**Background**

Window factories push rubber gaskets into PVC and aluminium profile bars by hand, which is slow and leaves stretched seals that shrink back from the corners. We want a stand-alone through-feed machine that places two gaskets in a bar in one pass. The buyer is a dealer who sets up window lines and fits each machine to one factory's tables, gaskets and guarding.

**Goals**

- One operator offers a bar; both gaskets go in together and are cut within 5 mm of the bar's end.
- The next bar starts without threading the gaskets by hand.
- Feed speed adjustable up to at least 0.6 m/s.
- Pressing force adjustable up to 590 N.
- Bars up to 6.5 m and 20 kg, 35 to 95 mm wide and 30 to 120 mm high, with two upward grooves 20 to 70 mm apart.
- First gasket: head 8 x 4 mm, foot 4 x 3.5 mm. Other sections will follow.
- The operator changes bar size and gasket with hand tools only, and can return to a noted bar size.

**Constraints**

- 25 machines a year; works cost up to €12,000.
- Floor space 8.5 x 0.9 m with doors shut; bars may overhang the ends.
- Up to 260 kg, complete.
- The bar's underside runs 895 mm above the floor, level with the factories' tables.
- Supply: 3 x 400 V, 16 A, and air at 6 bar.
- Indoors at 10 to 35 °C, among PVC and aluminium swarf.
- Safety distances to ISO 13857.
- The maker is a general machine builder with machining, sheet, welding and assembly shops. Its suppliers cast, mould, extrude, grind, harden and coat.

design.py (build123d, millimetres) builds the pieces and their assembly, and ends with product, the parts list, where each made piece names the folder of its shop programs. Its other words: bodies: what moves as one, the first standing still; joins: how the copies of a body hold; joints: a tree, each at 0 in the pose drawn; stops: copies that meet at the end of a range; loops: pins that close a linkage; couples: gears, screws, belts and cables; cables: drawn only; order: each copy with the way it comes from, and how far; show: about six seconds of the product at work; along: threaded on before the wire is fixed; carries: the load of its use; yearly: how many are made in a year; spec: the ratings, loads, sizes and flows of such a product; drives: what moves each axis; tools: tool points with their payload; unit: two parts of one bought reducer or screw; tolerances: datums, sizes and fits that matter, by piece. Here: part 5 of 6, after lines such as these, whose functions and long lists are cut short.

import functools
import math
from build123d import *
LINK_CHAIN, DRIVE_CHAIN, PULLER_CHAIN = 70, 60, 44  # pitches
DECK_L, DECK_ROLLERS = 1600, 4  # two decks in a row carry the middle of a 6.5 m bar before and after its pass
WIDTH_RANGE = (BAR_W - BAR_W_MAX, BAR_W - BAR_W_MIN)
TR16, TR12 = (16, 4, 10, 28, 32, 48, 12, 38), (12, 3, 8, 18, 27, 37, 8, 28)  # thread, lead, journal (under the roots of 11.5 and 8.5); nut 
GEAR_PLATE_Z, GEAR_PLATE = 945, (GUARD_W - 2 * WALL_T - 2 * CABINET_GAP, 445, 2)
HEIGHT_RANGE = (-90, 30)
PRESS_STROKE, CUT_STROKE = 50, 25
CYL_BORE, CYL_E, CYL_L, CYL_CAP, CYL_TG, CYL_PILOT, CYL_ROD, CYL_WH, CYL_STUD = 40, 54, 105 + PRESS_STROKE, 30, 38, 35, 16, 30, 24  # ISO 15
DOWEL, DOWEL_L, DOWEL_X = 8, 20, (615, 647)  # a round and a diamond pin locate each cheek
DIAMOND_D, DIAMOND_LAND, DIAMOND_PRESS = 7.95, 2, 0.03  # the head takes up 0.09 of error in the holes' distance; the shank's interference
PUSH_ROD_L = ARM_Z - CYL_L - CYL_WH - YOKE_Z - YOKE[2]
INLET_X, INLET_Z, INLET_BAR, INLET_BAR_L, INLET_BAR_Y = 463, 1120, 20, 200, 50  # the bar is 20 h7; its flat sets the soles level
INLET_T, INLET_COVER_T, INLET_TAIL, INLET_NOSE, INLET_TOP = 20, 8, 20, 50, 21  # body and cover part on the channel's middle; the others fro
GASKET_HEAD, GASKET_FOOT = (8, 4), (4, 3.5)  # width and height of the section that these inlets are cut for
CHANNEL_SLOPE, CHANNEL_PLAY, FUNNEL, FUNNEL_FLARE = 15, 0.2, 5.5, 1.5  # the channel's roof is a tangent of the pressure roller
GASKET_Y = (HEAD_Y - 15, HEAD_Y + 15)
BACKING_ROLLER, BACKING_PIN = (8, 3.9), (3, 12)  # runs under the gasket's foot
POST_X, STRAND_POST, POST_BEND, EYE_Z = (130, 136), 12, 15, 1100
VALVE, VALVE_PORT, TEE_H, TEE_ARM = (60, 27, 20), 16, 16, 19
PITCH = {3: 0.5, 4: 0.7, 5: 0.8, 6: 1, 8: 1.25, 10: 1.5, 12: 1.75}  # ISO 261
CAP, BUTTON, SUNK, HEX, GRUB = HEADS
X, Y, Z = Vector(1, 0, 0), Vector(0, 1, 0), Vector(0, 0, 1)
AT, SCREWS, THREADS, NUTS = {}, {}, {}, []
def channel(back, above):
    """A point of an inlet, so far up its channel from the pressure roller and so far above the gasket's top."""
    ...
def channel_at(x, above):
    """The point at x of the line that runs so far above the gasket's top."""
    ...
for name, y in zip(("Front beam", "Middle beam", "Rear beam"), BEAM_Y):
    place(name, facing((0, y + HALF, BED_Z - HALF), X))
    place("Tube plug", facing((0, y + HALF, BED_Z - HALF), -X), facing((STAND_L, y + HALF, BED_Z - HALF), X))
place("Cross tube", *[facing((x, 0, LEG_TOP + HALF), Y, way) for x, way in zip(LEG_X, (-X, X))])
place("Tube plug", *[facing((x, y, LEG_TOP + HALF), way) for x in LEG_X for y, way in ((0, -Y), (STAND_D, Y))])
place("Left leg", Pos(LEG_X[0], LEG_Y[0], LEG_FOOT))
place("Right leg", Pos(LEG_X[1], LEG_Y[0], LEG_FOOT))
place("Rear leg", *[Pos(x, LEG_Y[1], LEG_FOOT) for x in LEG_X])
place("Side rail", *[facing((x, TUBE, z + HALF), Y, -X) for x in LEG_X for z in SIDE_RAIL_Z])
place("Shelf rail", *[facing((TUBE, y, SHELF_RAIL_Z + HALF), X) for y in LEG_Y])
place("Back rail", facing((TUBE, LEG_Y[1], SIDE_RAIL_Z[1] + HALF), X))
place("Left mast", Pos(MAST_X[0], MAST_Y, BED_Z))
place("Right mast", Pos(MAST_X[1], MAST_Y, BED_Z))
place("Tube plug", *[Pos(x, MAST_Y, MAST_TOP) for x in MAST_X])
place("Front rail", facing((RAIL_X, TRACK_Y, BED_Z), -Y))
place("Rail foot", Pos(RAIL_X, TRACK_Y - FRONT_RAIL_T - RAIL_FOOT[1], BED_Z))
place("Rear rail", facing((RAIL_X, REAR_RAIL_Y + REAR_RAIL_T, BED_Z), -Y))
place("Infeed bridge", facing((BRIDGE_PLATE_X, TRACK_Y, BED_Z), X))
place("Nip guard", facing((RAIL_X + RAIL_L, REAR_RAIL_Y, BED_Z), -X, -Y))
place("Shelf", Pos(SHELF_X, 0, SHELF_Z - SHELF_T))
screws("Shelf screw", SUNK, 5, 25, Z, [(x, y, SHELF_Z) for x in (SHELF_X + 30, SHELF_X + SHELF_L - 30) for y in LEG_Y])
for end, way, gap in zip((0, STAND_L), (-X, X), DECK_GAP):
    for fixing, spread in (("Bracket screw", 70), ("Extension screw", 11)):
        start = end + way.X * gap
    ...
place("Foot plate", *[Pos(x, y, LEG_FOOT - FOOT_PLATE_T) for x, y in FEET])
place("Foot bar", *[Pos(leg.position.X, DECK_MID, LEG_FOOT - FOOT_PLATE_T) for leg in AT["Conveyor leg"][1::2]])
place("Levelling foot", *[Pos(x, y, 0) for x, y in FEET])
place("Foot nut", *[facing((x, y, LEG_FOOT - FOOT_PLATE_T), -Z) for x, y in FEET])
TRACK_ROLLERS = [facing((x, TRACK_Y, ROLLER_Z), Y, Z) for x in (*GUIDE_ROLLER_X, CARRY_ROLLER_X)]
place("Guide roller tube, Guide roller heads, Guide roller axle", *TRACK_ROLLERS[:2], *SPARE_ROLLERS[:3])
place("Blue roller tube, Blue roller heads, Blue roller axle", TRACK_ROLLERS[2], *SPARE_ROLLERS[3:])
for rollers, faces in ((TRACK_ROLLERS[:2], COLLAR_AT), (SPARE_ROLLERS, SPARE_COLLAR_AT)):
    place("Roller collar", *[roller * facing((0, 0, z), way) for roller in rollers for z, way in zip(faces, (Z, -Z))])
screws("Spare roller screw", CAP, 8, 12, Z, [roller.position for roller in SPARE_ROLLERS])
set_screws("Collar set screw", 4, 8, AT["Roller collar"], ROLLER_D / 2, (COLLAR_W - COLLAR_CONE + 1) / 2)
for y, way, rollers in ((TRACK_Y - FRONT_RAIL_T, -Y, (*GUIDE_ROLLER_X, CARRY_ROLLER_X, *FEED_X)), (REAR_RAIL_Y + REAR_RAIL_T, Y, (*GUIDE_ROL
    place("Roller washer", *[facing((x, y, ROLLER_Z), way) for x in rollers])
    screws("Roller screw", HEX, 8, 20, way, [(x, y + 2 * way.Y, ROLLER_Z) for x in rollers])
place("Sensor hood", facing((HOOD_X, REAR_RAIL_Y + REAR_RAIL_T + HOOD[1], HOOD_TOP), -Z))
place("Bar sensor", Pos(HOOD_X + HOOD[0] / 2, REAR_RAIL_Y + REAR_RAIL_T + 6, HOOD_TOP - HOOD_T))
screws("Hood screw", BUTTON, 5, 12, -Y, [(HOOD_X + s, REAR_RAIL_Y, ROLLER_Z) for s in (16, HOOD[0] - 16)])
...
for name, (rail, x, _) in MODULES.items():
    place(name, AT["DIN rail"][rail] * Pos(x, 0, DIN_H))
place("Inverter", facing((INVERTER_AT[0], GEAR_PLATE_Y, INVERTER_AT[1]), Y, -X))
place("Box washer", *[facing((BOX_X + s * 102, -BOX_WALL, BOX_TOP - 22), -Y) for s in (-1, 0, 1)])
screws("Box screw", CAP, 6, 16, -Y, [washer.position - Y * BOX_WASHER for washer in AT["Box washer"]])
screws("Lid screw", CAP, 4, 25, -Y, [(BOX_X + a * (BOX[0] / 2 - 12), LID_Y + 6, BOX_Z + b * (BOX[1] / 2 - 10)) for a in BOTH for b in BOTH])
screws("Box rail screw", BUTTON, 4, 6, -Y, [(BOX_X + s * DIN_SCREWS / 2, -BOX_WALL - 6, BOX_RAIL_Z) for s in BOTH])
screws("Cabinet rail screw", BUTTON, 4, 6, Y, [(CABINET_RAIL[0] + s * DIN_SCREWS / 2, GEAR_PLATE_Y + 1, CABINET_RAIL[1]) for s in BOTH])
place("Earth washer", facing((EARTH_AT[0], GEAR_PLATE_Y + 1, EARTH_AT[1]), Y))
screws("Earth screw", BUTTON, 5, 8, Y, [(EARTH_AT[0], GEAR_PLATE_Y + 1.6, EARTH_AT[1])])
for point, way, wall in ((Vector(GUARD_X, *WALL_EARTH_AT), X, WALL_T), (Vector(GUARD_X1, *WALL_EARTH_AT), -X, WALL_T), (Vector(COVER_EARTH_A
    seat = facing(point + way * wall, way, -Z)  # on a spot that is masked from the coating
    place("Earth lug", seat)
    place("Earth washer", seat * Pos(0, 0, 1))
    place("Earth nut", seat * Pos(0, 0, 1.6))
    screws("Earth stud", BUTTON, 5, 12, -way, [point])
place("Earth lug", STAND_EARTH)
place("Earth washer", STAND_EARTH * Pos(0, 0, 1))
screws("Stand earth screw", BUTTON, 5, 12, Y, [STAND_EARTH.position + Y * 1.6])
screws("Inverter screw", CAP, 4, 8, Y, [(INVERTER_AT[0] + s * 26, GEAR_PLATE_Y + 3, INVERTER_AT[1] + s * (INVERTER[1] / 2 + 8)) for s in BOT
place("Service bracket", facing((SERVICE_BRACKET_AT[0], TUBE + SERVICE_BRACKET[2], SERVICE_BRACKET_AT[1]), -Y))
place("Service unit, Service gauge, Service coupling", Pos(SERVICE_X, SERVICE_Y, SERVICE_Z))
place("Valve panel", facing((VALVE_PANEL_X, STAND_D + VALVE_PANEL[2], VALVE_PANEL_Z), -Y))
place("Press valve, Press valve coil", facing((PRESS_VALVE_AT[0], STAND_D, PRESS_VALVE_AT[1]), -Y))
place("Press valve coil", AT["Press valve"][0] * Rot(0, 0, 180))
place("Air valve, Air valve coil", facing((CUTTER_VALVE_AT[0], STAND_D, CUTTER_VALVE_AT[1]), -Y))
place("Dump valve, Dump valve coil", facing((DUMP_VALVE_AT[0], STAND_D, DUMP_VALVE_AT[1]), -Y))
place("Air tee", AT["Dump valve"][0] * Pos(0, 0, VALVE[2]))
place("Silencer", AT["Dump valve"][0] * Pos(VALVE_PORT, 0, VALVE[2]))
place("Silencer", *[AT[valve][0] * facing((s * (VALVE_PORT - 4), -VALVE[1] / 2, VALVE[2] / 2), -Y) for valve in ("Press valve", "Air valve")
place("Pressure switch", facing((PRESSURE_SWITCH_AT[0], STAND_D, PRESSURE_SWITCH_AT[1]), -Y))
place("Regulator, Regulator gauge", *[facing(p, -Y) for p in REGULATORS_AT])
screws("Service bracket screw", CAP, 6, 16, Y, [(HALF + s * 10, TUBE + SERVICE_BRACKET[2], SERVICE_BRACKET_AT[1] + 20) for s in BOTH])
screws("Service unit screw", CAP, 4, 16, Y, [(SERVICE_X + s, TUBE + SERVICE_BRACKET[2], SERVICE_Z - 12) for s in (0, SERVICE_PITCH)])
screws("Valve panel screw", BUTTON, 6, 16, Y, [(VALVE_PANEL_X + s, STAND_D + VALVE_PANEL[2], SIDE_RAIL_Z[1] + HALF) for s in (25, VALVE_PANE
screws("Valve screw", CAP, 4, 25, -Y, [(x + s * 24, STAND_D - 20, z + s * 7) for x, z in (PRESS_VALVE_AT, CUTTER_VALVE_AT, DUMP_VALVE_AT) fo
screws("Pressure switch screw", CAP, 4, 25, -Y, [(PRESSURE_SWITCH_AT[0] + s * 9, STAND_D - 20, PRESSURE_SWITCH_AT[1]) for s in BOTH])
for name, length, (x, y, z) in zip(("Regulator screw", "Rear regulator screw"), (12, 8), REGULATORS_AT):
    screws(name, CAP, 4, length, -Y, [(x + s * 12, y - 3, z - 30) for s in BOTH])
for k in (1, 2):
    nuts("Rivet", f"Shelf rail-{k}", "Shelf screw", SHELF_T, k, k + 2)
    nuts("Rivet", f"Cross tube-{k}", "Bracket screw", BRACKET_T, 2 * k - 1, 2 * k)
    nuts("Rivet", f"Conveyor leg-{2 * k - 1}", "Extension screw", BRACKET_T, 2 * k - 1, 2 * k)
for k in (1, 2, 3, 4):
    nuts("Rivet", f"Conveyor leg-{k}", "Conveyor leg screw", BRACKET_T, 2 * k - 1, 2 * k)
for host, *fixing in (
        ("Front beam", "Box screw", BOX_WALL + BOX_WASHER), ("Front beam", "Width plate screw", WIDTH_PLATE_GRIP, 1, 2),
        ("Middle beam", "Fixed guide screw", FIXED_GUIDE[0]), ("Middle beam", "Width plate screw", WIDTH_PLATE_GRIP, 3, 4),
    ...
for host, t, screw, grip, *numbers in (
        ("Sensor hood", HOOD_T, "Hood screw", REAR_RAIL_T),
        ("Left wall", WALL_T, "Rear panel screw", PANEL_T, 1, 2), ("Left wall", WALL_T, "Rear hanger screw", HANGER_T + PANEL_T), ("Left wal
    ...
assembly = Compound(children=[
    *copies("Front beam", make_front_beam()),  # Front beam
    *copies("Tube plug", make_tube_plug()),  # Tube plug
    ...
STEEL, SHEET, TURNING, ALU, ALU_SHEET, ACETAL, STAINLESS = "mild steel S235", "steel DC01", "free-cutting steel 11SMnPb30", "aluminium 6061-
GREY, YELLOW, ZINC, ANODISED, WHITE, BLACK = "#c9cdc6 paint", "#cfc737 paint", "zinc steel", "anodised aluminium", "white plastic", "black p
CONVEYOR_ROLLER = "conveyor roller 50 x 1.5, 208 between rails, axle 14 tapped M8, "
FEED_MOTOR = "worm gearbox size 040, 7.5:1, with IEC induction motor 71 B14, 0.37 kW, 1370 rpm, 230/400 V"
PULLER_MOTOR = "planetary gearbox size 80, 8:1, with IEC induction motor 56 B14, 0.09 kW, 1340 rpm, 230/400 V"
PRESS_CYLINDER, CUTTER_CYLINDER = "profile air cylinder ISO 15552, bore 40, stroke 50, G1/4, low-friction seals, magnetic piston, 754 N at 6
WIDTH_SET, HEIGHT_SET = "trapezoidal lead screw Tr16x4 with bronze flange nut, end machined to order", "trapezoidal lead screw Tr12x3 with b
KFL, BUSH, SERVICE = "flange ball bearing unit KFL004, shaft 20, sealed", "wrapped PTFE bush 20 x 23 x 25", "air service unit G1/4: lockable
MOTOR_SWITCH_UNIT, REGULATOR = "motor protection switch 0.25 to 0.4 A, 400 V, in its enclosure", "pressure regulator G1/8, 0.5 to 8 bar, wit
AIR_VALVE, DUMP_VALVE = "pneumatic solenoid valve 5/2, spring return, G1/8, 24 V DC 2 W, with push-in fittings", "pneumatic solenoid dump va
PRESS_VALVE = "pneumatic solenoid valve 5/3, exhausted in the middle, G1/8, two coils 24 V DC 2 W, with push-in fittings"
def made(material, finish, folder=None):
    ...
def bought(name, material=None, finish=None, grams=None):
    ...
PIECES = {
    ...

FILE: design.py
    **{name: made(ALU, ANODISED) for name in (
        "Width front plate", "Width rear plate", "Width slide", "Column top", "Guide block", "Crossbar spacer", "Yoke", "Head cheek", "Gasket inlet", "Cutter bridge", "Post clamp",
        "Inlet cover", "Mirrored gasket inlet", "Mirrored inlet cover", "Strand roller")},
    **{name: made(ALU, "#26282c anodised aluminium") for name in ("Moving guide", "Fixed guide", "Column foot", "Carriage plate", "Lower bush block", "Upper bush block", "Cylinder arm", "Guide sleeve")},
    **{name: made(STEEL, ZINC) for name in ("Head angle", "Head strap", "Crossbar", "Blade beam")},
    **{name: made(TURNING, ZINC) for name in ("Feed stub", "Spool stub", "Push rod", "Pressure axle", "Pressure spacer", "Axle cap", "Inlet bar", "Tie rod")},
    **{name: made("steel C45", "blackened steel") for name in ("Feed roller core", "Spool core")},
    **{name: made(ACETAL, WHITE) for name in ("Roller collar", "Spool flange", "Backing roller")},
    **{name: made(STAINLESS, "stainless steel") for name in ("Front strand post", "Rear strand post", "Strand eye")},
    **{name: made(SHEET, "#6c7176 paint") for name in ("Infeed shield", "Shield")},
    "Inlet sole": made(STEEL, "blackened steel"),
    **{name: made(SHEET, "#4a5558 paint") for name in ("Gear plate", "Chain guard")},
    "Valve panel": made(SHEET, ZINC),
    "Puller hanger": made(STEEL, "#8d8e86 paint"),
    "Puller outer plate": made(ALU_SHEET, "#e8ebee anodised aluminium"),
    "Shelf": made("plywood", "#2a1d20 paint"),
    **{name: made("PC", "clear") for name in ("Door pane", "Apron")},
    "Side roller": made(ACETAL, BLACK),
    "Datum roller": made(ACETAL, "#16917a plastic", "side_roller"),
    "Pressure roller": made(ACETAL, BLACK),
    "Blade": made("tool steel O1", "steel"),
    "Tube plug": bought("tube end plug 50 x 50 x 2.5", "polyethylene", BLACK, 14),
    "Levelling foot": bought("levelling foot M12 x 50, base 60, 500 kg", "zinc steel", ZINC, 95),
    "Foot nut": bought("ISO4032 M12"),
    "Spool bearing nut": bought("ISO4032 M8"),
    "Rivet nut M4": bought("knurled blind rivet nut M4, small countersunk head", "steel", ZINC),
    "Rivet nut M5": bought("knurled blind rivet nut M5, small countersunk head", "steel", ZINC),
    "Rivet nut M6": bought("knurled blind rivet nut M6, small countersunk head", "steel", ZINC),
    "Clinch nut M4": bought("self-clinching nut M4 for sheet from 1.4", "hardened steel", ZINC),
    "Clinch nut M5": bought("self-clinching nut M5 for sheet from 1.4", "hardened steel", ZINC),
    "Cheek dowel": bought(f"ISO2338 {DOWEL}x{DOWEL_L}"),
    "Diamond pin": bought(f"locating pin, diamond head {DIAMOND_D} on a ground press shank {DOWEL} s6, {DOWEL_L} long", "hardened steel", "steel", 7),
    "Flap nut": bought("ISO10511 M4"),
    "Flap washer": bought("ISO7089 M4"),
    "Gearbox washer": bought("ISO7089 M8", finish=ZINC),
    "Planet washer": bought("ISO7089 M6", finish=ZINC),
    "Box washer": bought("large washer ISO 7093 M6", "steel", ZINC),
    "Sensor nut": bought("ISO4035 M12x1"),
    "Blade nut": bought("ISO4032 M5"),
    "Roof bearing nut": bought("ISO4032 M4"),
    "Backing pin": bought("ISO2338 {}x{}".format(*BACKING_PIN)),
    "Width thrust washer": bought("support washer DIN 988 10 x 16 x 1.2", "hardened steel", "steel", 1),
    "Height thrust washer": bought("support washer DIN 988 8 x 14 x 1.2", "hardened steel", "steel", 1),
    "Column shim": bought("slotted laminated shim for M8, 35 x 24 x 1, peels by 0.05", "stainless steel", "stainless steel", 5),
    "Width collar pin": bought("spring pin ISO 8752 3 x 20", "spring steel", "blackened steel"),
    "Height collar pin": bought("spring pin ISO 8752 3 x 16", "spring steel", "blackened steel"),
    "Earth nut": bought("ISO4032 M5"),
    "Earth washer": bought("serrated lock washer DIN 6798 A 5.3", "steel", ZINC),
    "Roller washer": bought("large washer ISO 7093 M8", "steel", ZINC, 6),
    "Guide roller tube": bought(CONVEYOR_ROLLER + "grey PVC tube", "PVC", "#9a9a96 plastic", 65),
    "Guide roller heads": bought(CONVEYOR_ROLLER + "grey PVC tube", "PA6", BLACK, 110),
    "Guide roller axle": bought(CONVEYOR_ROLLER + "grey PVC tube", "steel", ZINC, 235),
    "Blue roller tube": bought(CONVEYOR_ROLLER + "blue PVC tube", "PVC", "#2a5fb4 plastic", 65),
    "Blue roller heads": bought(CONVEYOR_ROLLER + "blue PVC tube", "PA6", BLACK, 110),
    "Blue roller axle": bought(CONVEYOR_ROLLER + "blue PVC tube", "steel", ZINC, 235),
    "Conveyor roller tube": bought(CONVEYOR_ROLLER + "light grey PVC tube", "PVC", "#b4b4b0 plastic", 60),
    "Conveyor roller heads": bought(CONVEYOR_ROLLER + "light grey PVC tube", "PA6", BLACK, 110),
    "Conveyor roller axle": bought(CONVEYOR_ROLLER + "light grey PVC tube", "steel", ZINC, 235),
    "Feed roller tyre": bought("polyurethane roller sleeve 50 x 44 x 200, 80 Shore A", "polyurethane", "#2a5fb4 plastic", 105),
    "Spool tyre": bought("polyurethane roller sleeve 62 x 44 x 122, 60 Shore A", "polyurethane", "#e4474f plastic", 215),
    "Feed bearing inner": bought("BEARING 6002"),
    "Feed bearing outer": bought("BEARING 6002"),
    "Spool bearing inner": bought("BEARING 6002"),
    "Spool bearing outer": bought("BEARING 6002"),
    "Pressure bearing inner": bought("BEARING 6001"),
    "Pressure bearing outer": bought("BEARING 6001"),
    "Flange bearing": bought(KFL, "zinc die casting", ZINC, 130),
    "Flange bearing ring": bought(KFL, "bearing steel", "steel", 60),
    "Sprocket": bought("sprocket 06B-1, 15 teeth, bore 20, keyway 6", "steel C45", "steel", 135),
    "Parallel key": bought("parallel key DIN 6885 A 6 x 6 x 20", "steel C45", "steel", 5),
    "Link chain": bought(f"roller chain ISO 606 06B-1, {LINK_CHAIN} links with connecting link", "steel", "grey steel", 273),
    "Drive chain": bought(f"roller chain ISO 606 06B-1, {DRIVE_CHAIN} links with connecting link", "steel", "grey steel", 234),
    "Puller chain": bought(f"roller chain ISO 606 06B-1, {PULLER_CHAIN} links with connecting link", "steel", "grey steel", 172),
    "Chain tensioner": bought("spring chain tensioner for 06B-1, arched polyethylene shoe, 30 N, travel 30", "polyethylene", BLACK, 110),
    "Tensioner spacer": bought("round spacer 6.4 x 12 x 35", "steel", ZINC, 22),
    "Strand belt": bought("round drive belt, cord 3 mm, welded endless at 350", "TPU", "green", 3),
    "Strand axle": bought("hardened and ground shaft 8 h6 x 166", "hardened steel", "chrome", 65),
    "Strand roller bush": bought("flanged bush 8 x 10 x 9.5", "bronze", "bronze", 3),
    "Roof bearing": bought("self-aligning two-bolt flange plain bearing, shaft 8", "PA6", BLACK, 5),
    "Feed motor stator": bought(FEED_MOTOR, "aluminium", "#7b8088 paint", 4400),
    "Feed motor rotor": bought(FEED_MOTOR, "steel", "steel", 1600),
    "Feed gear case": bought(FEED_MOTOR, "aluminium", "#7b8088 paint", 1800),
    "Feed gear output": bought(FEED_MOTOR, "steel", "steel", 750),
    "Puller motor stator": bought(PULLER_MOTOR, "aluminium", "#7b8088 paint", 2300),
    "Puller motor rotor": bought(PULLER_MOTOR, "steel", "steel", 700),
    "Puller gear case": bought(PULLER_MOTOR, "aluminium", "#7b8088 paint", 1100),
    "Puller gear output": bought(PULLER_MOTOR, "steel", "steel", 520),
    "Drive stand-off": bought("hexagon stand-off M5 x 60, male and female", "steel", ZINC, 25),
    "Puller stand-off": bought("hexagon stand-off M5 x 50, male and female", "steel", ZINC, 21),
    "Width rod": bought("hardened and ground shaft 20 h6 x 210", "hardened steel", "chrome", 515),
    "Column rod": bought("hardened and ground shaft 20 h6 x 472", "hardened steel", "chrome", 1160),
    "Press rod": bought("hardened and ground shaft 20 h6 x 235, with a set-screw flat", "hardened steel", "chrome", 575),
    "Width bush": bought(BUSH, "bronze", "bronze", 19),
    "Column bush": bought(BUSH, "bronze", "bronze", 19),
    "Press bush": bought(BUSH, "bronze", "bronze", 19),
    "Width lead screw": bought(WIDTH_SET, "steel C45", "steel", 335),
    "Width nut": bought(WIDTH_SET, "bronze", "bronze", 265),
    "Height lead screw": bought(HEIGHT_SET, "steel C45", "steel", 200),
    "Height nut": bought(HEIGHT_SET, "bronze", "bronze", 100),
    "Width journal bush": bought("flanged bush 10 x 12 x 7", "bronze", "bronze", 4),
    "Height journal bush": bought("flanged bush 8 x 10 x 9.5", "bronze", "bronze", 3),
    "Height collar": bought("shaft collar DIN 705 B 8", "steel", ZINC, 9),
    "Width collar": bought("shaft collar DIN 705 B 10", "steel", ZINC, 18),
    "Height clamp knob": bought("clamping knob 32, M6 x 20 with brass tip", "steel", BLACK, 14),
    "Depth collar": bought("slit clamp collar 20 x 40 x 15, tapped M6", "steel", ZINC, 98),
    "Width counter": bought("mechanical position counter, hollow shaft 10, 4 mm a turn", "PA6", "#1d3b66 plastic", 45),
    "Width counter ring": bought("mechanical position counter, hollow shaft 10, 4 mm a turn", "steel", "blackened steel", 55),
    "Height counter": bought("mechanical position counter, hollow shaft 8, 3 mm a turn", "PA6", BLACK, 45),
    "Height counter ring": bought("mechanical position counter, hollow shaft 8, 3 mm a turn", "steel", "blackened steel", 60),
    "Handwheel": bought("spoked handwheel DIN 950, 125, bore 10, with grip", "aluminium", "black paint", 330),
    "Height wheel": bought("disc handwheel 100, bore 8, with folding grip", "aluminium", "black paint", 170),
    "Side roller pin": bought("shoulder screw ISO 7379 10 x 35, M8", "steel", "blackened steel", 36),
    "Press cylinder": bought(PRESS_CYLINDER, "aluminium", ANODISED, 260),
    "Press cylinder caps": bought(PRESS_CYLINDER, "aluminium", "black paint", 380),
    "Press piston": bought(PRESS_CYLINDER, "chromed steel C45", "chrome", 330),
    "Cutter cylinder": bought(CUTTER_CYLINDER, "aluminium", ANODISED, 340),
    "Cutter piston": bought(CUTTER_CYLINDER, "chromed steel C45", "chrome", 190),
    "Press fitting": bought("push-in fitting G1/4, 6 mm tube, with flow restrictor", "brass", "nickel", 22),
    "Cutter fitting": bought("push-in fitting M5, 6 mm tube, with flow restrictor", "brass", "nickel", 9),
    "Press reed switch": bought("reed switch for cylinder slots, 24 V DC 0.1 A", "PA6", BLACK, 3),
    "Cutter reed switch": bought("reed switch for cylinder slots, 24 V DC 0.1 A", "PA6", BLACK, 3),
    "Bar sensor": bought("photoelectric sensor with background suppression, 24 V DC, PNP, range 300", "PBT", BLACK, 20),
    "Tail sensor": bought("photoelectric sensor M12 x 1 with background suppression, 24 V DC, PNP, range 120", "brass", "nickel", 30),
    "Upper hinge leaf": bought("brass butt hinge 36 x 37", "brass", "brass", 19),
    "Upper hinge flap": bought("brass butt hinge 36 x 37", "brass", "brass", 17),
    "Lower hinge leaf": bought("plated butt hinge 36 x 37", "steel", ZINC, 18),
    "Lower hinge flap": bought("plated butt hinge 36 x 37", "steel", ZINC, 16),
    "Door catch": bought("magnetic catch, brass case, 40 N", "brass", "brass", 45),
    "Catch plate": bought("self-adhesive steel strike plate 16 x 36", "steel", "brass", 7),
    "Door handle": bought("bridge handle 100, tapped M5", "aluminium", "#c4c8c8 paint", 70),
    "Door switch": bought("coded magnetic safety switch, 2 NC, 24 V DC, closes within 10 mm", "PBT", BLACK, 60),
    "Door switch magnet": bought("coded magnet for a safety switch, with brass M4 inserts", "PBT", WHITE, 12),
    "Post thumb screw": bought("thumb screw M6 x 12, knob 24", "steel", BLACK, 9),
    "Motor switch base": bought(MOTOR_SWITCH_UNIT, "PC", BLACK, 330),
    "Motor switch cover": bought(MOTOR_SWITCH_UNIT, "PC", "#b9b8b2 plastic", 120),
    "Motor switch knob": bought(MOTOR_SWITCH_UNIT, "PA6", BLACK, 30),
    "Control box": bought("enclosure 270 x 210 x 122, IP65, with brass M4 inserts, drilled", "ABS V0", "#d5d8dc plastic", 560),
    "Control box lid": bought("enclosure lid 270 x 210, drilled", "ABS V0", "#eceef2 plastic", 250),
    "Emergency stop collar": bought("emergency stop button head 22 mm, twist release", "PA6", "#f0c830 plastic", 14),
    "Emergency stop head": bought("emergency stop button head 22 mm, twist release", "PA6", "#e0353a plastic", 20),
    "Cut button bezel": bought("push button head 22 mm, flush, white", "zinc die casting", "chrome", 25),
    "Cut button": bought("push button head 22 mm, flush, white", "PC", WHITE, 2),
    "Start button bezel": bought("push button head 22 mm, flush, green", "zinc die casting", "chrome", 25),
    "Start button": bought("push button head 22 mm, flush, green", "PC", "#3f8a66 plastic", 2),
    "Stop button bezel": bought("push button head 22 mm, flush, black", "zinc die casting", "chrome", 25),
    "Stop button": bought("push button head 22 mm, flush, black", "PC", BLACK, 2),
    "Reset button bezel": bought("push button head 22 mm, flush, blue", "zinc die casting", "chrome", 25),
    "Reset button": bought("push button head 22 mm, flush, blue", "PC", "#2a5fb4 plastic", 2),
    "Speed dial bezel": bought("dial head 22 mm for a potentiometer", "zinc die casting", "chrome", 25),
    "Speed dial": bought("dial head 22 mm for a potentiometer", "PA6", BLACK, 6),
    "Contact block": bought("ring nut M22 with two contact blocks, 24 V DC 4 A", "PA6", "grey plastic", 28),
    "Potentiometer": bought("ring nut M22 with potentiometer 10 k, 0.5 W", "PA6", "grey plastic", 30),
    "Main switch plate": bought("main switch handle, red on yellow, 65 x 65, lockable", "PA6", "#f2c531 plastic", 35),
    "Main switch knob": bought("main switch handle, red on yellow, 65 x 65, lockable", "PA6", "#e0262e plastic", 35),
    "Main switch body": bought("load switch 3 poles, 400 V 16 A, with N and PE terminals, centre mounting", "PA6", "grey plastic", 110),
    "Cable gland": bought("cable gland M20 x 1.5, IP68", "PA6", "dark grey plastic", 12),  # without the rubber insert that grips its one or several cables
    "Gland nut": bought("gland locknut M20 x 1.5", "PA6", "dark grey plastic", 2),
    "Wall grommet": bought("rubber grommet for a 12.5 hole in 2 mm sheet, bore 6", "rubber", "black rubber", 1),
    "Earth lug": bought("ring terminal M5, 2.5 mm2", "copper", "tin", 2),
    "Mains plug": bought("CEE plug 400 V 16 A, five poles, with cord grip", "PA6", "red plastic", 170),
    "DIN rail": bought("top-hat rail EN 60715 35 x 7.5 x 240", "steel", ZINC, 80),
    "Circuit breaker": bought("circuit breaker 3 poles, C 6 A, 400 V, clips on the rail", "PA6", WHITE, 330),
    "Power supply": bought("power supply 230 V to 24 V DC 1.5 A, 36 W, clips on the rail", "PC", "dark grey plastic", 120),
    "Safety relay": bought("safety relay 24 V DC, two channels, with monitored reset and contacts delayed 0.3 s, clips on the rail", "PC", "yellow plastic", 170),
    "Logic relay": bought("logic relay 24 V DC, 12 inputs, 8 relay outputs, clips on the rail", "PC", "grey plastic", 300),
    "Box terminals": bought("two-tier terminal blocks 17 x 2.5 mm2 with earth, clip on the rail", "PA6", "grey plastic", 190),
    "Cabinet terminals": bought("two-tier terminal blocks 19 x 2.5 mm2 with earth, clip on the rail", "PA6", "grey plastic", 210),
    "Inverter": bought("frequency inverter 0.55 kW, 400 V, 1.9 A, safe torque off", "PC", "dark grey plastic", 900),
    "Service unit": bought(SERVICE, "PA6", "#14181e plastic", 380),
    "Service gauge": bought(SERVICE, "aluminium", "#b8bcc0 paint", 7),
    "Service coupling": bought(SERVICE, "brass", "brass", 95),
    "Press valve": bought(PRESS_VALVE, "aluminium", "aluminium", 110),
    "Press valve coil": bought(PRESS_VALVE, "PA6", BLACK, 65),
    "Air tee": bought("push-in swivel branch tee G1/8, 6 mm tube", "PBT", BLACK, 15),
    "Silencer": bought("sintered air silencer G1/8", "bronze", "bronze", 8),
    "Air valve": bought(AIR_VALVE, "aluminium", "aluminium", 95),
    "Air valve coil": bought(AIR_VALVE, "PA6", BLACK, 65),
    "Dump valve": bought(DUMP_VALVE, "aluminium", "aluminium", 95),
    "Dump valve coil": bought(DUMP_VALVE, "PA6", BLACK, 65),
    "Pressure switch": bought("air pressure switch 1 to 10 bar, 24 V DC", "PBT", BLACK, 60),
    "Regulator": bought(REGULATOR, "PA6", "#14181e plastic", 190),
    "Regulator gauge": bought(REGULATOR, "aluminium", "#9aa2a6 paint", 7),
    **{name: bought(f"{kind} M{d}x{length}", finish=None if kind == GRUB else ZINC) for name, (kind, d, length) in SCREWS.items()},
}
for name, piece in PIECES.items():
    if "folder" in piece:
        piece["folder"] = piece["folder"] or name.lower().replace(" ", "_")
    elif name in THREADS:
        piece["threads"] = THREADS[name]
PIECES["Push rod"]["threads"] = [{"male": False, "d": 12, "pitch": 1.25, "from": [0, 0, PUSH_ROD_L], "to": [0, 0, PUSH_ROD_L - CYL_STUD - 2]}]

def of(names, *numbers):
    """The copies of the pieces named: those with the given numbers, or all."""
    return [f"{name}-{k}" for name in names.split(", ") for k in numbers or range(1, len(AT[name]) + 1)]


def pairs(first, second, how):
    """Joins the two lists copy by copy; a single copy is joined to all of the other list."""
    count = max(len(first), len(second))
    return [[a, b, how] for a, b in zip(first * (count // len(first)), second * (count // len(second)))]


def put(names, way=None, travel=60):
    return [{"put": names, "from": list(way), "travel": travel} if way else {"put": names}]


def fit(names, *numbers, sign=1, travel=None):
    """Puts each copy in along its own axis, those that come the same way in one step."""
    steps = {}
    for copy in of(names, *numbers):
        name, k = copy.rsplit("-", 1)
        way = tuple(round(sign * v, 4) + 0 for v in Plane(AT[name][int(k) - 1]).z_dir)
        steps.setdefault((name, way), []).append(copy)
    return [step for (name, way), names in steps.items() for step in put(names, way, travel or (SCREWS[name][2] + 6 if name in SCREWS else 40))]


def set_nuts(hosts):
    """Sets the rivet nuts of these copies from outside, and presses their clinch nuts in from behind."""
    numbers = {}
    for name, k, host in NUTS:
        if host in hosts:
            numbers.setdefault(name, []).append(k)
    return [step for name, ks in numbers.items() for step in (fit(name, *ks, travel=13) if name.startswith("Rivet") else fit(name, *ks, sign=-1, travel=4))]


def with_nuts(piece):
    return put(of(piece)) + set_nuts(of(piece))


def group(name, steps, way=None, travel=100, path=None):
    """Builds the steps on the bench, and brings them in as one."""
    return [{"group": name, "steps": steps}, {"put": ["@" + name], "path": path} if path else put(["@" + name], way, travel)[0]]


def hinge(name, on, place, axis=Y, **more):
    return {"name": name, "type": "hinge", "on": on, "moves": name, "at": list(place.position), "axis": list(axis), **more}


def slide(name, on, place, axis, ends, **more):
    return {"name": name, "type": "slide", "on": on, "moves": name, "at": list(place.position), "axis": list(axis), "range": list(ends), **more}


def core_parts(kind, k):
    return of("Feed roller core, Feed roller tyre, Feed bearing outer" if kind == "feed" else "Spool core, Spool tyre, Spool bearing outer", k)


SPROCKET_SET, RING_SET, COLLAR_SET = "Sprocket, Parallel key, Sprocket set screw", "Flange bearing ring, Ring set screw", "Roller collar, Collar set screw"
BODIES = {
    "frame": of("Front beam"),
    "feed": core_parts("feed", 1) + of(SPROCKET_SET, 1) + of(RING_SET, 1),
    "second feed roller": core_parts("feed", 2) + of(SPROCKET_SET, 2, 3) + of(RING_SET, 2),
    "feed gear": of("Feed gear output") + of(SPROCKET_SET, 4),
    "feed rotor": of("Feed motor rotor"),
    "width wheel": of("Handwheel, Handwheel set screw, Width lead screw, Width thrust washer, Width counter ring, Counter set screw, Width collar, Width collar pin"),
    "width": of("Width slide, Width bush, Width nut, Width nut screw, Moving guide, Moving guide screw") + of("Side roller pin", 1, 2),
    "height wheel": of("Height wheel, Height wheel set screw, Height lead screw, Height thrust washer, Height counter ring, Height counter set screw, Height collar, Height collar pin"),
    "height clamp": of("Height clamp knob"),
    "height": of("Carriage plate, Lower bush block, Upper bush block, Column bush, Height nut, Height nut screw, Bush block screw, Guide block, Guide block screw, Guide sleeve, Press bush, Cylinder arm, Arm screw, "
                 "Head angle, Angle screw, Head strap, Strap screw, Strap top screw, Crossbar spacer, Crossbar, Crossbar screw, Infeed shield, Shield, Shield screw, Press cylinder, Press cylinder caps, "
                 "Cylinder screw, Press fitting, Press reed switch"),
    "press": of("Press piston, Push rod, Push rod screw, Yoke, Press rod, Press rod set screw, Depth collar, Depth collar screw, Head cheek, Cheek dowel, Diamond pin, Cheek screw, Pressure axle, Pressure bearing inner, "
                "Pressure spacer, Axle cap, Axle screw, Inlet bar set screw, Cutter bridge, Bridge screw, Cutter cylinder, Cutter screw, Cutter fitting, Cutter reed switch")
    + of("Strand axle, Strand axle set screw, Strand belt, Apron, Apron screw") + of("Inlet bar, Gasket inlet, Inlet cover, Mirrored gasket inlet, Mirrored inlet cover", 1)
    + of("Inlet set screw, Inlet sole, Backing pin", 1, 2) + of("Inlet screw, Sole screw", 1, 2, 3, 4),
    "pressure roller": of("Pressure roller, Pressure bearing outer"),
    "strand roller": of("Strand roller, Strand roller bush"),
    **{f"backing roller {k}": of("Backing roller", k) for k in (1, 2)},
    "cutter": of("Cutter piston, Blade beam, Blade screw"),
    **{f"blade {k}": of("Blade, Blade pin, Blade nut", k) for k in (1, 2)},
    "puller": core_parts("spool", 1) + of("Spool flange, Flange set screw", 1, 2) + of(SPROCKET_SET, 5) + of(RING_SET, 3),
    "idler spool": core_parts("spool", 2) + of("Spool flange, Flange set screw", 3, 4) + of(RING_SET, 4),
    "puller gear": of("Puller gear output") + of(SPROCKET_SET, 6),
    "puller rotor": of("Puller motor rotor"),
    "main switch": of("Main switch knob"),
    "door": of("Door pane, Upper hinge flap, Lower hinge flap, Flap screw, Flap washer, Flap nut, Catch plate, Door handle, Handle screw, Door switch magnet, Magnet screw"),
    **{f"guide roller {k}": of("Guide roller tube, Guide roller heads", k) + of(COLLAR_SET, 2 * k - 1, 2 * k) for k in (1, 2)},
    "carrying roller": of("Blue roller tube, Blue roller heads", 1),
    **{f"conveyor roller {k}": of("Conveyor roller tube, Conveyor roller heads", k) for k in range(1, len(AT["Conveyor roller tube"]) + 1)},
    **{f"side roller {k + 1}": [copy] for k, copy in enumerate(of("Side roller", 1, 2) + of("Datum roller") + of("Side roller", 3))},
}

JOINTS = [
    hinge("feed", "frame", AT["Feed roller core"][0]),
    hinge("second feed roller", "frame", AT["Feed roller core"][1]),
    hinge("feed gear", "frame", AT["Feed gear output"][0]),
    hinge("feed rotor", "frame", AT["Feed motor rotor"][0], X),
    hinge("width wheel", "frame", AT["Width lead screw"][0], -Y, range=[mm * 360 / TR16[1] for mm in WIDTH_RANGE], holds_by=["Width lead screw-1", "Width nut-1"]),  # the screws lock themselves
    slide("width", "frame", AT["Width nut"][0], Y, WIDTH_RANGE),
    hinge("height wheel", "frame", AT["Height lead screw"][0], -Z, range=[mm * 360 / TR12[1] for mm in HEIGHT_RANGE], holds_by=["Height lead screw-1", "Height nut-1"], after={"height clamp": 180}),
    slide("height", "frame", AT["Height nut"][0], Z, HEIGHT_RANGE),
    {**hinge("height clamp", "height", AT["Height clamp knob"][0], X, range=[0, 16 * 360], comes_out=True, holds_by=["Height clamp knob-1", "Column rod-2"]), "type": "screw", "pitch": PITCH[6]},
    slide("press", "height", AT["Push rod"][0], -Z, (0, PRESS_STROKE)),
    hinge("pressure roller", "press", AT["Pressure roller"][0]),
    slide("cutter", "press", AT["Cutter piston"][0], -Z, (0, CUT_STROKE)),
    *[slide(f"blade {k + 1}", "press", blade, -Z, (0, CUT_STROKE)) for k, blade in enumerate(AT["Blade"])],
    hinge("strand roller", "press", AT["Strand roller"][0]),
    *[hinge(f"backing roller {k + 1}", "press", AT["Backing roller"][k]) for k in (0, 1)],
    hinge("puller", "frame", AT["Spool core"][0]),
    hinge("idler spool", "frame", AT["Spool core"][1]),
    hinge("puller gear", "frame", AT["Puller gear output"][0]),
    hinge("puller rotor", "frame", AT["Puller motor rotor"][0]),
    hinge("door", "frame", AT["Upper hinge leaf"][0], Z, range=[0, 180], holds_by=["Catch plate-1", "Door catch-1"]),
    hinge("main switch", "frame", AT["Main switch knob"][0], -Y, range=[0, 90], holds_by=["Main switch knob-1", "Main switch plate-1"]),  # held by the detent inside the switch
    *[hinge(name, "frame", roller) for name, roller in zip(("guide roller 1", "guide roller 2", "carrying roller"), TRACK_ROLLERS)],
    *[hinge(f"conveyor roller {k + 1}", "frame", roller) for k, roller in enumerate(AT["Conveyor roller tube"])],
    *[hinge(f"side roller {k + 1}", "width" if k < 2 else "frame", roller, Z) for k, roller in enumerate(SIDE_ROLLERS)],
]

LEGS = of("Left leg") + of("Right leg") + of("Rear leg")
JOINS = [
    # MIG welds of the stand and the guard frame; TIG at the strand eyes
    *pairs(of("Cross tube"), LEGS, "weld"),
    *pairs(of("Side rail", 1, 3, 2, 4), LEGS[:2], "weld"),
    *pairs(of("Side rail", 1, 3, 2, 4), LEGS[2:], "weld"),
    *pairs(of("Shelf rail", 1, 1, 2, 2), LEGS, "weld"),
    *pairs(of("Back rail"), LEGS[2:], "weld"),
    *[join for tube in of("Cross tube") for join in pairs([tube], of("Front beam, Middle beam, Rear beam"), "weld")],
    *pairs(of("Rear beam"), of("Left mast, Right mast, Motor plate, Chain wall"), "weld"),
    *pairs(of("Foot plate"), LEGS + of("Conveyor leg", 1, 3), "weld"),
    *pairs(of("Foot bar"), of("Conveyor leg", 2, 4), "weld"),
    *pairs(of("Column pad"), of("Left mast, Right mast", 1, 1), "weld"),
    *pairs(of("Column ledge"), of("Left mast, Right mast"), "weld"),
    *[join for rail in of("Front rail, Rear rail") for join in pairs([rail], of("Infeed bridge, Nip guard"), "weld")],

    *pairs(of("Front beam"), of("Front rail, Rail foot, Left post, Right post"), "weld"),
    *pairs(of("Middle beam"), of("Rear rail"), "weld"),
    *pairs(of("Lintel"), of("Left post, Right post"), "weld"),
    *pairs(of("Sill"), of("Left post, Right post"), "weld"),
    *pairs(of("Strand eye"), of("Front strand post, Rear strand post"), "weld"),
    *[[f"{name}-{k}", host, "crimp" if name.startswith("Rivet") else "press"] for name, k, host in NUTS],  # a rivet nut is upset behind its wall, and the sheet flows into a clinch nut's groove
    *pairs(of("Tube plug"), [*of("Front beam, Middle beam, Rear beam", 1, 1), *of("Cross tube", 1, 1, 2, 2), *of("Left mast, Right mast, Conveyor leg")], "press"),
    *pairs(of("Width bush"), of("Width slide"), "press"),
    *pairs(of("Column bush"), of("Lower bush block, Upper bush block", 1, 1), "press"),
    *pairs(of("Guide sleeve"), of("Guide block"), "glue"),  # retaining compound
    *pairs(of("Press bush"), of("Guide sleeve"), "press"),
    *pairs(of("Strand roller bush"), of("Strand roller"), "press"),
    *pairs(of("Backing pin"), [inlet for k in (1, 2, 3) for inlet in of("Gasket inlet, Mirrored gasket inlet", k)], "press"),
    *pairs(of("Width journal bush"), of("Width front plate"), "press"),
    *pairs(of("Height journal bush"), of("Column top"), "press"),
    *pairs(of("Feed bearing outer, Spool bearing outer"), of("Feed roller core, Spool core"), "press"),
    *pairs(of("Cheek dowel, Diamond pin"), of("Yoke"), "press"),
    *pairs(of("Width collar pin, Height collar pin"), of("Width lead screw, Height lead screw"), "press"),
    *pairs(of("Depth collar"), of("Press rod"), "clamp"),
    *pairs(of("Pressure bearing outer"), of("Pressure roller"), "press"),
    *pairs(of("Feed roller tyre, Spool tyre"), of("Feed roller core, Spool core"), "glue"),
    *pairs(of("Catch plate"), of("Door pane"), "glue"),
    *pairs(of("Press reed switch, Cutter reed switch"), of("Press cylinder", 1, 1) + of("Cutter cylinder"), "snap"),  # each drops into its slot and is locked there by its own small screw
    *pairs(of("Service gauge, Regulator gauge"), of("Service unit, Regulator"), "press"),  # a dial comes shut in its gauge, behind a glass
    *[[f"{name}-1", f"DIN rail-{rail + 1}", "snap"] for name, (rail, _, _) in MODULES.items()],
    *pairs(of("Roller collar", 6, 8, 10, 12, 14) + of("Gasket inlet, Mirrored gasket inlet", 2, 3), of("Shelf"), "rests"),
]


def roller_steps(kind, k, collars=None):
    """A bought roller, with its two collars if it has them."""
    steps = put(of(f"{kind} roller tube, {kind} roller heads, {kind} roller axle", k))
    if collars:
        steps += fit("Roller collar", 2 * collars - 1, 2 * collars, sign=-1, travel=115) + fit("Collar set screw", 2 * collars - 1, 2 * collars)
    return steps


def sprocket_steps(k, way):
    return put(of("Parallel key", k), Plane(AT["Sprocket"][k - 1]).x_dir, 10) + put(of("Sprocket", k), way, 60) + fit("Sprocket set screw", k)


def feed_roller_steps(k, sprockets):
    steps = put(of("Feed roller core", k)) + put(of("Feed roller tyre", k), -Y, 210) + put(of("Feed bearing inner, Feed bearing outer", k), -Y, 20) + put(of("Feed stub", k), -Y, 20)
    steps += put(of("Flange bearing, Flange bearing ring", k), Y, 90) + fit("Ring set screw", k)
    return steps + [step for n in sprockets for step in sprocket_steps(n, Y)]


def spool_steps(k):
    steps = put(of("Spool core", k)) + put(of("Spool tyre", k), -Y, 160) + fit("Spool flange, Flange set screw", 2 * k - 1, 2 * k, travel=50)
    return steps + put(of("Spool bearing inner, Spool bearing outer", k), -Y, 20) + put(of("Spool stub", k), -Y, 20)


def inlet_steps(k):
    """Builds the two inlets of a set, and slides them onto their bar."""
    steps = put(of("Inlet bar", k))
    for n, body, cover in ((2 * k - 1, "Gasket inlet", "Inlet cover"), (2 * k, "Mirrored gasket inlet", "Mirrored inlet cover")):
        outward = Plane(AT["Backing pin"][n - 1]).z_dir
        inlet = put(of(body, k)) + put(of("Backing pin", n), -outward, 12) + put(of("Backing roller", n), -outward, 12) + put(of(cover, k), -outward, 12) + fit("Inlet screw", 2 * n - 1, 2 * n)
        steps += group(f"inlet block {n}", inlet + fit("Inlet sole", n) + fit("Sole screw", 2 * n - 1, 2 * n), outward, 180)
    return steps + fit("Inlet set screw", 2 * k - 1, 2 * k)


def earth_steps(k):
    return fit("Earth stud", k) + fit("Earth lug, Earth washer", k + 1) + fit("Earth nut", k)


def foot_steps(*numbers):
    return [step for k in numbers for step in group(f"foot {k}", put(of("Levelling foot", k)) + put(of("Foot nut", k), Z, 60), -Z, 50)]


def conveyor_steps(k, way, feet):
    """Deck k of the conveyors, on a leg with these feet."""
    plate, fixing, n = (of("Foot plate", feet[0]), "Bracket screw", (k + 1) // 2) if k % 2 else (of("Foot bar", k // 2), "Extension screw", k // 2)
    rollers = range((k - 1) * DECK_ROLLERS + 1, k * DECK_ROLLERS + 1)
    leg = put(of("Conveyor leg", k)) + put(plate, -Z) + set_nuts(of("Conveyor leg", k)) + fit("Tube plug", 12 + k) + foot_steps(*feet)
    leg += put(of("Conveyor bracket", 2 * k), -way) + fit("Conveyor leg screw", 2 * k - 1, 2 * k)
    deck = put(of("Conveyor deck", k))
    for roller in rollers:
        deck += put(of("Conveyor roller tube, Conveyor roller heads, Conveyor roller axle", roller), -Z, 160)
    deck += fit("Conveyor roller screw", *range(2 * rollers[0] - 1, 2 * rollers[-1] + 1)) + group(f"conveyor leg {k}", leg, way) + fit("Deck screw", *[8 * k - s for s in (5, 4, 1, 0)])
    return put(of("Conveyor bracket", 2 * k - 1), way) + fit(fixing, 2 * n - 1, 2 * n) + group(f"conveyor {k}", deck, way) + fit("Deck screw", *[8 * k - s for s in (7, 6, 3, 2)])


STAND_STEPS = (
    put(LEGS) + put(of("Side rail", 1, 2), -X) + put(of("Side rail", 3, 4), X) + put(of("Shelf rail", 1), -Y) + put(of("Shelf rail", 2) + of("Back rail"), Y) + put(of("Foot plate", 1, 2, 3, 4), -Z)
    + put(of("Cross tube"), Z) + put(of("Rear beam"), Z) + put(of("Motor plate"), -Y, 340) + put(of("Front beam, Middle beam"), Z)
    + put(of("Left mast, Right mast, Front rail, Rear rail"), Z) + put(of("Chain wall, Rail foot, Infeed bridge, Nip guard"), Z)
    + put(of("Column ledge"), -Y) + put(of("Column pad"), -Y) + put(of("Left post, Right post"), Z) + put(of("Sill"), -Y) + put(of("Lintel"), Z)
    + set_nuts(LEGS + of("Shelf rail, Back rail, Cross tube, Front beam, Middle beam, Left mast, Right mast, Left post, Right post, Lintel"))
    + fit("Earth lug, Earth washer", 5) + fit("Stand earth screw") + fit("Tube plug", *range(1, 13)) + foot_steps(1, 2, 3, 4))
FEED_STEPS = (
    put(of("Feed gear case, Feed gear output, Feed motor stator, Feed motor rotor"), Y, 150) + fit("Gearbox washer, Gearbox screw") + sprocket_steps(4, -Y) + fit("Drive stand-off")
    + group("feed roller 1", feed_roller_steps(1, [1]), Z) + group("feed roller 2", feed_roller_steps(2, [2, 3]), path=[[0, 0, 50], [-30, 0, 0], [0, -345, 0]]) + fit("Feed bearing screw")
    + [{"put": [chain], "in_place": "wound"} for chain in of("Link chain, Drive chain")]  # each chain is laid round its sprockets and closed by its connecting link
    + group("tensioner", put(of("Chain tensioner")) + put(of("Tensioner spacer"), Y), -Z, 90) + fit("Tensioner screw"))
WIDTH_STEPS = (
    put(of("Fixed guide"), Z, 100) + fit("Fixed guide screw")
    + group("width unit", put(of("Width slide")) + fit("Width bush", sign=-1) + fit("Width nut, Width nut screw") + put(of("Moving guide"), Z) + fit("Moving guide screw") + put(of("Width rod"), -Y, 220)
            + put(of("Width lead screw"), -Y, 200) + put(of("Width thrust washer"), -Y, 125) + group("width front", put(of("Width front plate")) + fit("Width journal bush"), -Y, 130) + put(of("Width rear plate"), Y) + fit("Width rod set screw")
            + put(of("Width counter, Width counter ring"), -Y, 110) + fit("Counter screw, Counter set screw") + fit("Width collar", travel=70) + fit("Width collar pin"), path=[[0, 0, -110], [0, -300, 0]])
    + fit("Width plate screw", travel=90) + put(of("Handwheel"), -Y) + fit("Handwheel set screw") + put(of("Side roller, Datum roller"), Z) + fit("Side roller pin", travel=60)
    + [{"put": of("Drive cover"), "path": [[0, 0, -245], [0, -340, 0]]}] + fit("Drive cover screw"))

TRACK_STEPS = (
    group("sensor", with_nuts("Sensor hood") + put(of("Bar sensor"), -Z) + fit("Sensor screw"), Y) + fit("Hood screw")
    + group("tail sensor", put(of("Tail bracket")) + fit("Tail sensor", travel=60) + fit("Sensor nut", travel=60), Z) + fit("Tail bracket screw")
    + put(of("Post clamp"), Z) + fit("Front clamp screw, Rear clamp screw")
    + group("guide roller 1", roller_steps("Guide", 1, 1), Z) + group("guide roller 2", roller_steps("Guide", 2, 2), Z) + put(of("Blue roller tube, Blue roller heads, Blue roller axle", 1), Z)
    + put(of("Roller washer"), Z, 35) + fit("Roller screw", travel=22)
    + group("front eye", put(of("Front strand post")) + put(of("Strand eye", 1), Y, 15), Z) + group("rear eye", put(of("Rear strand post")) + put(of("Strand eye", 2), Z, 15), Z) + fit("Post thumb screw", travel=15))
PRESS_STEPS = (
    put(of("Yoke")) + put(of("Press rod"), Z) + fit("Press rod set screw") + fit("Cheek dowel, Diamond pin", sign=-1, travel=15)
    + put(of("Head cheek", 2), Y) + fit("Cheek screw", 2) + put(of("Cutter bridge"), -Y) + fit("Bridge screw", 3, 4)
    + group("pressure roller", put(of("Pressure roller")) + put(of("Pressure bearing inner, Pressure bearing outer", 2), Y, 20) + put(of("Pressure axle"), -Y, 160)
            + put(of("Pressure bearing inner, Pressure bearing outer", 1), -Y) + fit("Pressure spacer", sign=-1), -Y)
    + group("inlet 1", inlet_steps(1), -Y, 180) + group("strand roller", put(of("Strand roller")) + fit("Strand roller bush"), -Y, 140)
    + [{"put": of("Strand belt"), "in_place": "wound"}]  # the cord is laid round both rollers and welded
    + put(of("Head cheek", 1), -Y, 80) + fit("Cheek screw", 1) + fit("Bridge screw", 1, 2) + fit("Axle cap, Axle screw, Inlet bar set screw") + put(of("Strand axle"), -Y, 170) + fit("Strand axle set screw")
    + put(of("Cutter cylinder, Cutter piston"), -X) + fit("Cutter screw") + put(of("Blade beam"), -X) + fit("Blade screw") + put(of("Blade"), Z, 70) + fit("Blade pin, Blade nut", travel=20)
    + fit("Cutter fitting", travel=8) + put(of("Apron"), -X) + fit("Apron screw"))
HEAD_STEPS = (
    put(of("Carriage plate")) + group("lower block", put(of("Lower bush block")) + fit("Column bush", 1, 2, sign=-1), Y)
    + group("upper block", put(of("Upper bush block")) + fit("Column bush", 3, 4, sign=-1) + fit("Height nut, Height nut screw"), Y) + fit("Bush block screw")
    + group("guide block", put(of("Guide block")) + put(of("Guide sleeve"), Z, 80) + fit("Press bush", sign=-1), -Y) + fit("Guide block screw") + put(of("Cylinder arm"), -Y) + fit("Arm screw")
    + group("cylinder", put(of("Press cylinder, Press cylinder caps, Press piston")) + fit("Press fitting"), path=[[0, 0, -6], [0, -120, 0]]) + fit("Cylinder screw")
    + put(of("Push rod"), -Z, 130) + group("press", PRESS_STEPS, -Z, 230) + fit("Push rod screw") + put(of("Depth collar"), Z, 70) + fit("Depth collar screw") + put(of("Head angle"), Z) + fit("Angle screw")
    + group("crossbar", put(of("Crossbar")) + put(of("Crossbar spacer"), Y) + put(of("Head strap"), Y) + fit("Crossbar screw"), -Y) + fit("Strap screw, Strap top screw")
    + put(of("Column rod"), Z, 500) + put(of("Column foot"), -Z) + put(of("Height lead screw"), Z, 200) + put(of("Height thrust washer"), Z, 200) + group("column top", put(of("Column top")) + fit("Height journal bush"), Z, 210)
    + fit("Column rod set screw") + put(of("Height counter, Height counter ring"), Z, 180) + fit("Height counter screw, Height counter set screw")
    + put(of("Height collar"), Z, 180) + fit("Height collar pin, Height clamp knob", travel=20) + put(of("Infeed shield, Shield"), -Y, 190) + fit("Shield screw"))
GUARD_STEPS = (
    group("switchgear", with_nuts("Gear plate") + fit("DIN rail", 2) + fit("Cable gland, Gland nut", 5, 6, 7, 8, 9, travel=20)
          + fit("Cabinet rail screw") + fit("Earth lug, Earth washer, Earth screw", 1) + fit("Inverter, Inverter screw, Safety relay, Logic relay, Cabinet terminals", travel=160), Y, 170) + fit("Gear plate screw")
    + group("left wall", with_nuts("Left wall") + earth_steps(1), path=[[-20, 0, 0], [0, 0, 740]]) + group("right wall", with_nuts("Right wall") + earth_steps(2), X) + fit("Wall screw")
    + put(of("Wall grommet"), -X, 10) + [{"put": of("Perforated panel", 1), "path": [[0, 0, 12], [-60, 0, 0]]}] + put(of("Perforated panel", 2), X) + fit("Panel screw, Rear panel screw")
    + put(of("Door catch"), X, 20) + fit("Catch screw") + put(of("Door switch"), -Z) + fit("Door switch screw")
    + group("roof", put(of("Roof")) + fit("Roof bearing, Roof bearing screw, Roof bearing nut"), Z) + fit("Roof screw, Lintel screw") + put(of("Height wheel"), Z) + fit("Height wheel set screw")
    + group("back cover", put(of("Back cover")) + earth_steps(3), Y) + fit("Back cover screw")
    + [{"put": of("Chain guard"), "path": [[0, 0, 49], [0, -110, 0], [0, 0, 30], [-25, 0, 0], [0, -250, 0]]}]  # comes out through the door
    + [{"put": of("Chain guard screw"), "path": [[0, -12, 0], [0, 0, 60], [0, -260, 0]]}]
    + group("door", put(of("Door pane")) + put(of("Upper hinge leaf, Upper hinge flap"), -Y) + put(of("Lower hinge leaf, Lower hinge flap"), -Y) + put(of("Catch plate"), Y)
            + fit("Flap screw, Flap washer, Flap nut, Door handle, Handle screw, Door switch magnet, Magnet screw"), -Y) + fit("Hinge screw"))
PULLER_STEPS = (
    put(of("Puller hanger"), -X, 100) + fit("Hanger screw, Rear hanger screw") + put(of("Motor switch base, Motor switch cover, Motor switch knob"), -X) + fit("Motor switch screw", travel=90)
    + group("puller", put(of("Puller back plate")) + put(of("Puller gear case, Puller gear output, Puller motor stator, Puller motor rotor"), Y) + fit("Planet washer, Planet screw") + sprocket_steps(6, -Y)
            + [step for k in (3, 4) for step in put(of("Flange bearing, Flange bearing ring", k), Y)] + fit("Spool bearing screw, Spool bearing nut, Puller stand-off")
            + group("driven spool", spool_steps(1) + sprocket_steps(5, Y), -Y) + [{"put": of("Puller chain"), "in_place": "wound"}] + put(of("Puller filler"), X, 220)
            + group("idler spool", spool_steps(2), -Y) + fit("Ring set screw", 3, 4) + put(of("Tie rod"), -Y, 70) + fit("Tie rod screw") + put(of("Puller outer plate"), -Y, 80) + fit("Spool screw")
            + put(of("Puller housing"), -X, 280) + fit("Housing screw"), -X)
    + fit("Puller screw, Outer plate screw"))
CONTROL_STEPS = (
    put(of("Control box"), -Y) + fit("Box washer, Box screw") + fit("DIN rail", 1, travel=110) + fit("Box rail screw") + fit("Circuit breaker, Power supply, Box terminals", travel=110)
    + put(of("Emergency stop collar, Emergency stop head"), Z, 15) + put(of("Cut button bezel, Cut button"), Z, 15) + put(of("Start button bezel, Start button"), Z, 15) + put(of("Speed dial bezel, Speed dial"), Z, 15)
    + put(of("Stop button bezel, Stop button"), X, 15) + put(of("Reset button bezel, Reset button"), X, 15) + [{"put": of("Contact block", 4, 5), "path": [[-10, 0, 0], [0, -90, 0]]}]
    + [{"put": of("Contact block", 1, 2, 3) + of("Potentiometer"), "path": [[0, 0, -10], [0, -90, 0]]}] + fit("Cable gland", 1, 2, 3, 4) + [{"put": of("Gland nut", 1, 2, 3, 4), "path": [[0, 0, 10], [0, -70, 0]]}]
    + group("lid", put(of("Control box lid")) + put(of("Main switch plate, Main switch knob"), -Y) + put(of("Main switch body"), Y), -Y) + fit("Lid screw") + fit("Mains plug"))
AIR_STEPS = (
    group("valves", with_nuts("Valve panel") + put(of("Press valve, Press valve coil"), -Y) + put(of("Air valve, Air valve coil"), -Y) + put(of("Dump valve, Dump valve coil"), -Y)
          + put(of("Regulator, Regulator gauge", 2), -Y) + fit("Pressure switch, Valve screw, Pressure switch screw") + fit("Rear regulator screw") + fit("Silencer, Air tee", travel=10), Y) + fit("Valve panel screw")
    + group("service unit", put(of("Service bracket")) + put(of("Service unit, Service gauge, Service coupling"), -Y) + fit("Service unit screw"), -X, 200) + fit("Service bracket screw")
    + put(of("Regulator, Regulator gauge", 1), -Y, 10) + fit("Regulator screw"))
CONVEYOR_STEPS = conveyor_steps(1, -X, (5,)) + conveyor_steps(2, -X, (7, 8)) + conveyor_steps(3, X, (6,)) + conveyor_steps(4, X, (9, 10))
SHELF_STEPS = (
    put(of("Shelf"), -Y, 450) + fit("Shelf screw")
    + [step for n, kind, k in ((5, "Blue", 3), (4, "Blue", 2), (3, "Guide", 5), (2, "Guide", 4), (1, "Guide", 3))
       for step in group(f"spare roller {n}", roller_steps(kind, k, n + 2) + fit("Spare roller screw", n), path=[[0, 0, 45], [0, -330, 0]])]
    + group("inlet 2", inlet_steps(2), Z, 40) + group("inlet 3", inlet_steps(3), Z, 40))


# ======== Cables, air tubes and the gasket strands ========
def lead(d, finish, *legs):
    """A cable that follows the corners of each leg (body, points...) in round bends, and hangs free from one leg to the next."""
    through = []
    for body, *points in legs:
        points = [Vector(p) for p in points]
        runs = [b - a for a, b in zip(points, points[1:])]
        ways = [run.normalized() for run in runs]
        slopes = [0] + [math.tan(math.radians(a.get_angle(b)) / 2) for a, b in zip(ways, ways[1:])] + [0]
        room = [0.97 * run.length / (a + b + 1e-9) for run, a, b in zip(runs, slopes, slopes[1:])]
        stops = [(points[0], ways[0])]
        for k in range(1, len(runs)):
            back = slopes[k] * min(room[k - 1], room[k], (3.4 if slopes[k] > 0.5 else 12) * d)
            stops += [(points[k] - ways[k - 1] * back, ways[k - 1]), (points[k] + ways[k] * back, ways[k])]
        through += [[body, [round(v, 1) for v in point], [round(v, 3) for v in way]] for point, way in stops + [(points[-1], ways[-1])]]
    return {"d": d, "finish": finish, "through": through}


def fixed(d, finish, *points):
    return lead(d, finish, ("frame", *points))

def on(name, k, *point):
    """A point of a copy, given in the piece's coordinates."""
    return (AT[name][k - 1] * Pos(*point)).position


def port(name, k, point, way, clear):
    """A lead's end on a copy and the first corner, so far clear of it; point and way in the piece's coordinates."""
    return on(name, k, *point), on(name, k, *(Vector(point) + way * clear))


def terminal(name, x, side, clear, depth=17):
    """A terminal on the upper (1) or lower (-1) shoulder of a rail-mounted device."""
    return port(name, 1, (x, side * MODULES[name][2][1] / 2, depth), Y * side, clear)


def jumper(d, start, end, finish="grey plastic"):
    return fixed(d, finish, *start, *end[::-1])


def in_gland(k, n, count, z):
    """Where lead n of so many runs through gland k, z along its axis."""
    return (AT["Cable gland"][k - 1] * Rot(0, 0, 360 * n / count) * Pos(3.5 if count > 1 else 0, 0, z)).position


def under(name):
    """How far the lower shoulder of a rail-mounted device lies inside the gland below it."""
    return MODULES[name][2][1] / 2 - AT[name][0].position.Z + (GEAR_PLATE_Z if MODULES[name][0] else BOX_BOTTOM)


def to_valve(k, valve, side):
    """The last corners of tube k from the head, and its end in a valve's left (-1) or right (1) outlet."""
    return (466 + 7 * k, 300, 560 - 5 * k), (390 + 9 * k, 300, 560 - 5 * k), *port(valve, 1, (side * VALVE_PORT, 0, 25), Z, 75)[::-1]


def from_head(d, finish, body, k, start, end):
    """Lead k of the bundle that hangs beside the carriage in a loop, long enough for height and press together, and goes down behind the column."""
    x, y, z = 772 + 7 * k, start[-1].Y, 7 * k
    return lead(d, finish, (body, *start, (x, y, 1255), (x, y, 1215)), ("frame", (x, (y + 322) / 2, 1065), (x, 322, 1065), (x, 322, 1250), (x, 374, 1250), (x, 374, 862 + z), *end))


RUBBER, SHEATH, AIR = "black rubber", "dark grey plastic", "#2f86d6 plastic"
STRAND_MOUTH, STRAND_END = (Vector(INLET_X, 0, INLET_Z) + Vector(p.X, 0, p.Y) for p in (channel_at(-INLET_TAIL, -GASKET_FOOT[1]), channel(0, -2.5)))
STRAND_WAY = Vector(math.cos(math.radians(CHANNEL_SLOPE)), 0, -math.sin(math.radians(CHANNEL_SLOPE)))
# From a heavy reel they pass over the puller's driven spool first. It is a capstan: it slips while they are slack, and adds 3.6 times the head's own pull when they draw tight.
STRANDS = [
    lead(8, RUBBER, ("frame", *tail, (POST_X[k] - 22, EYE_Y[k], EYE_Z - 7), (POST_X[k] + 25, EYE_Y[k], EYE_Z - 4), (POST_X[k] + 50, EYE_Y[k] + turn, EYE_Z - 7)),
         ("press", *[STRAND_MOUTH + Y * GASKET_Y[k] - STRAND_WAY * back for back in (8, 0)]))
    for k, turn, tail in ((0, 4, [(-560, -40, 4), (-420, -40, 4), (-400, -20, 700), (-270, 10, 915), (-112, 60, 970), (0, 88, 1022)]),
                          (1, -6, [(-560, 310, 4), (-420, 310, 4), (-380, 290, 700), (-230, 262, 925), (-42, 245, 993), (50, 236, 1044)]))
] + [lead(3, RUBBER, ("press", STRAND_END + Y * y - STRAND_WAY * (STRAND_END.X - STRAND_MOUTH.X) / STRAND_WAY.X, STRAND_END + Y * y)) for y in GASKET_Y]
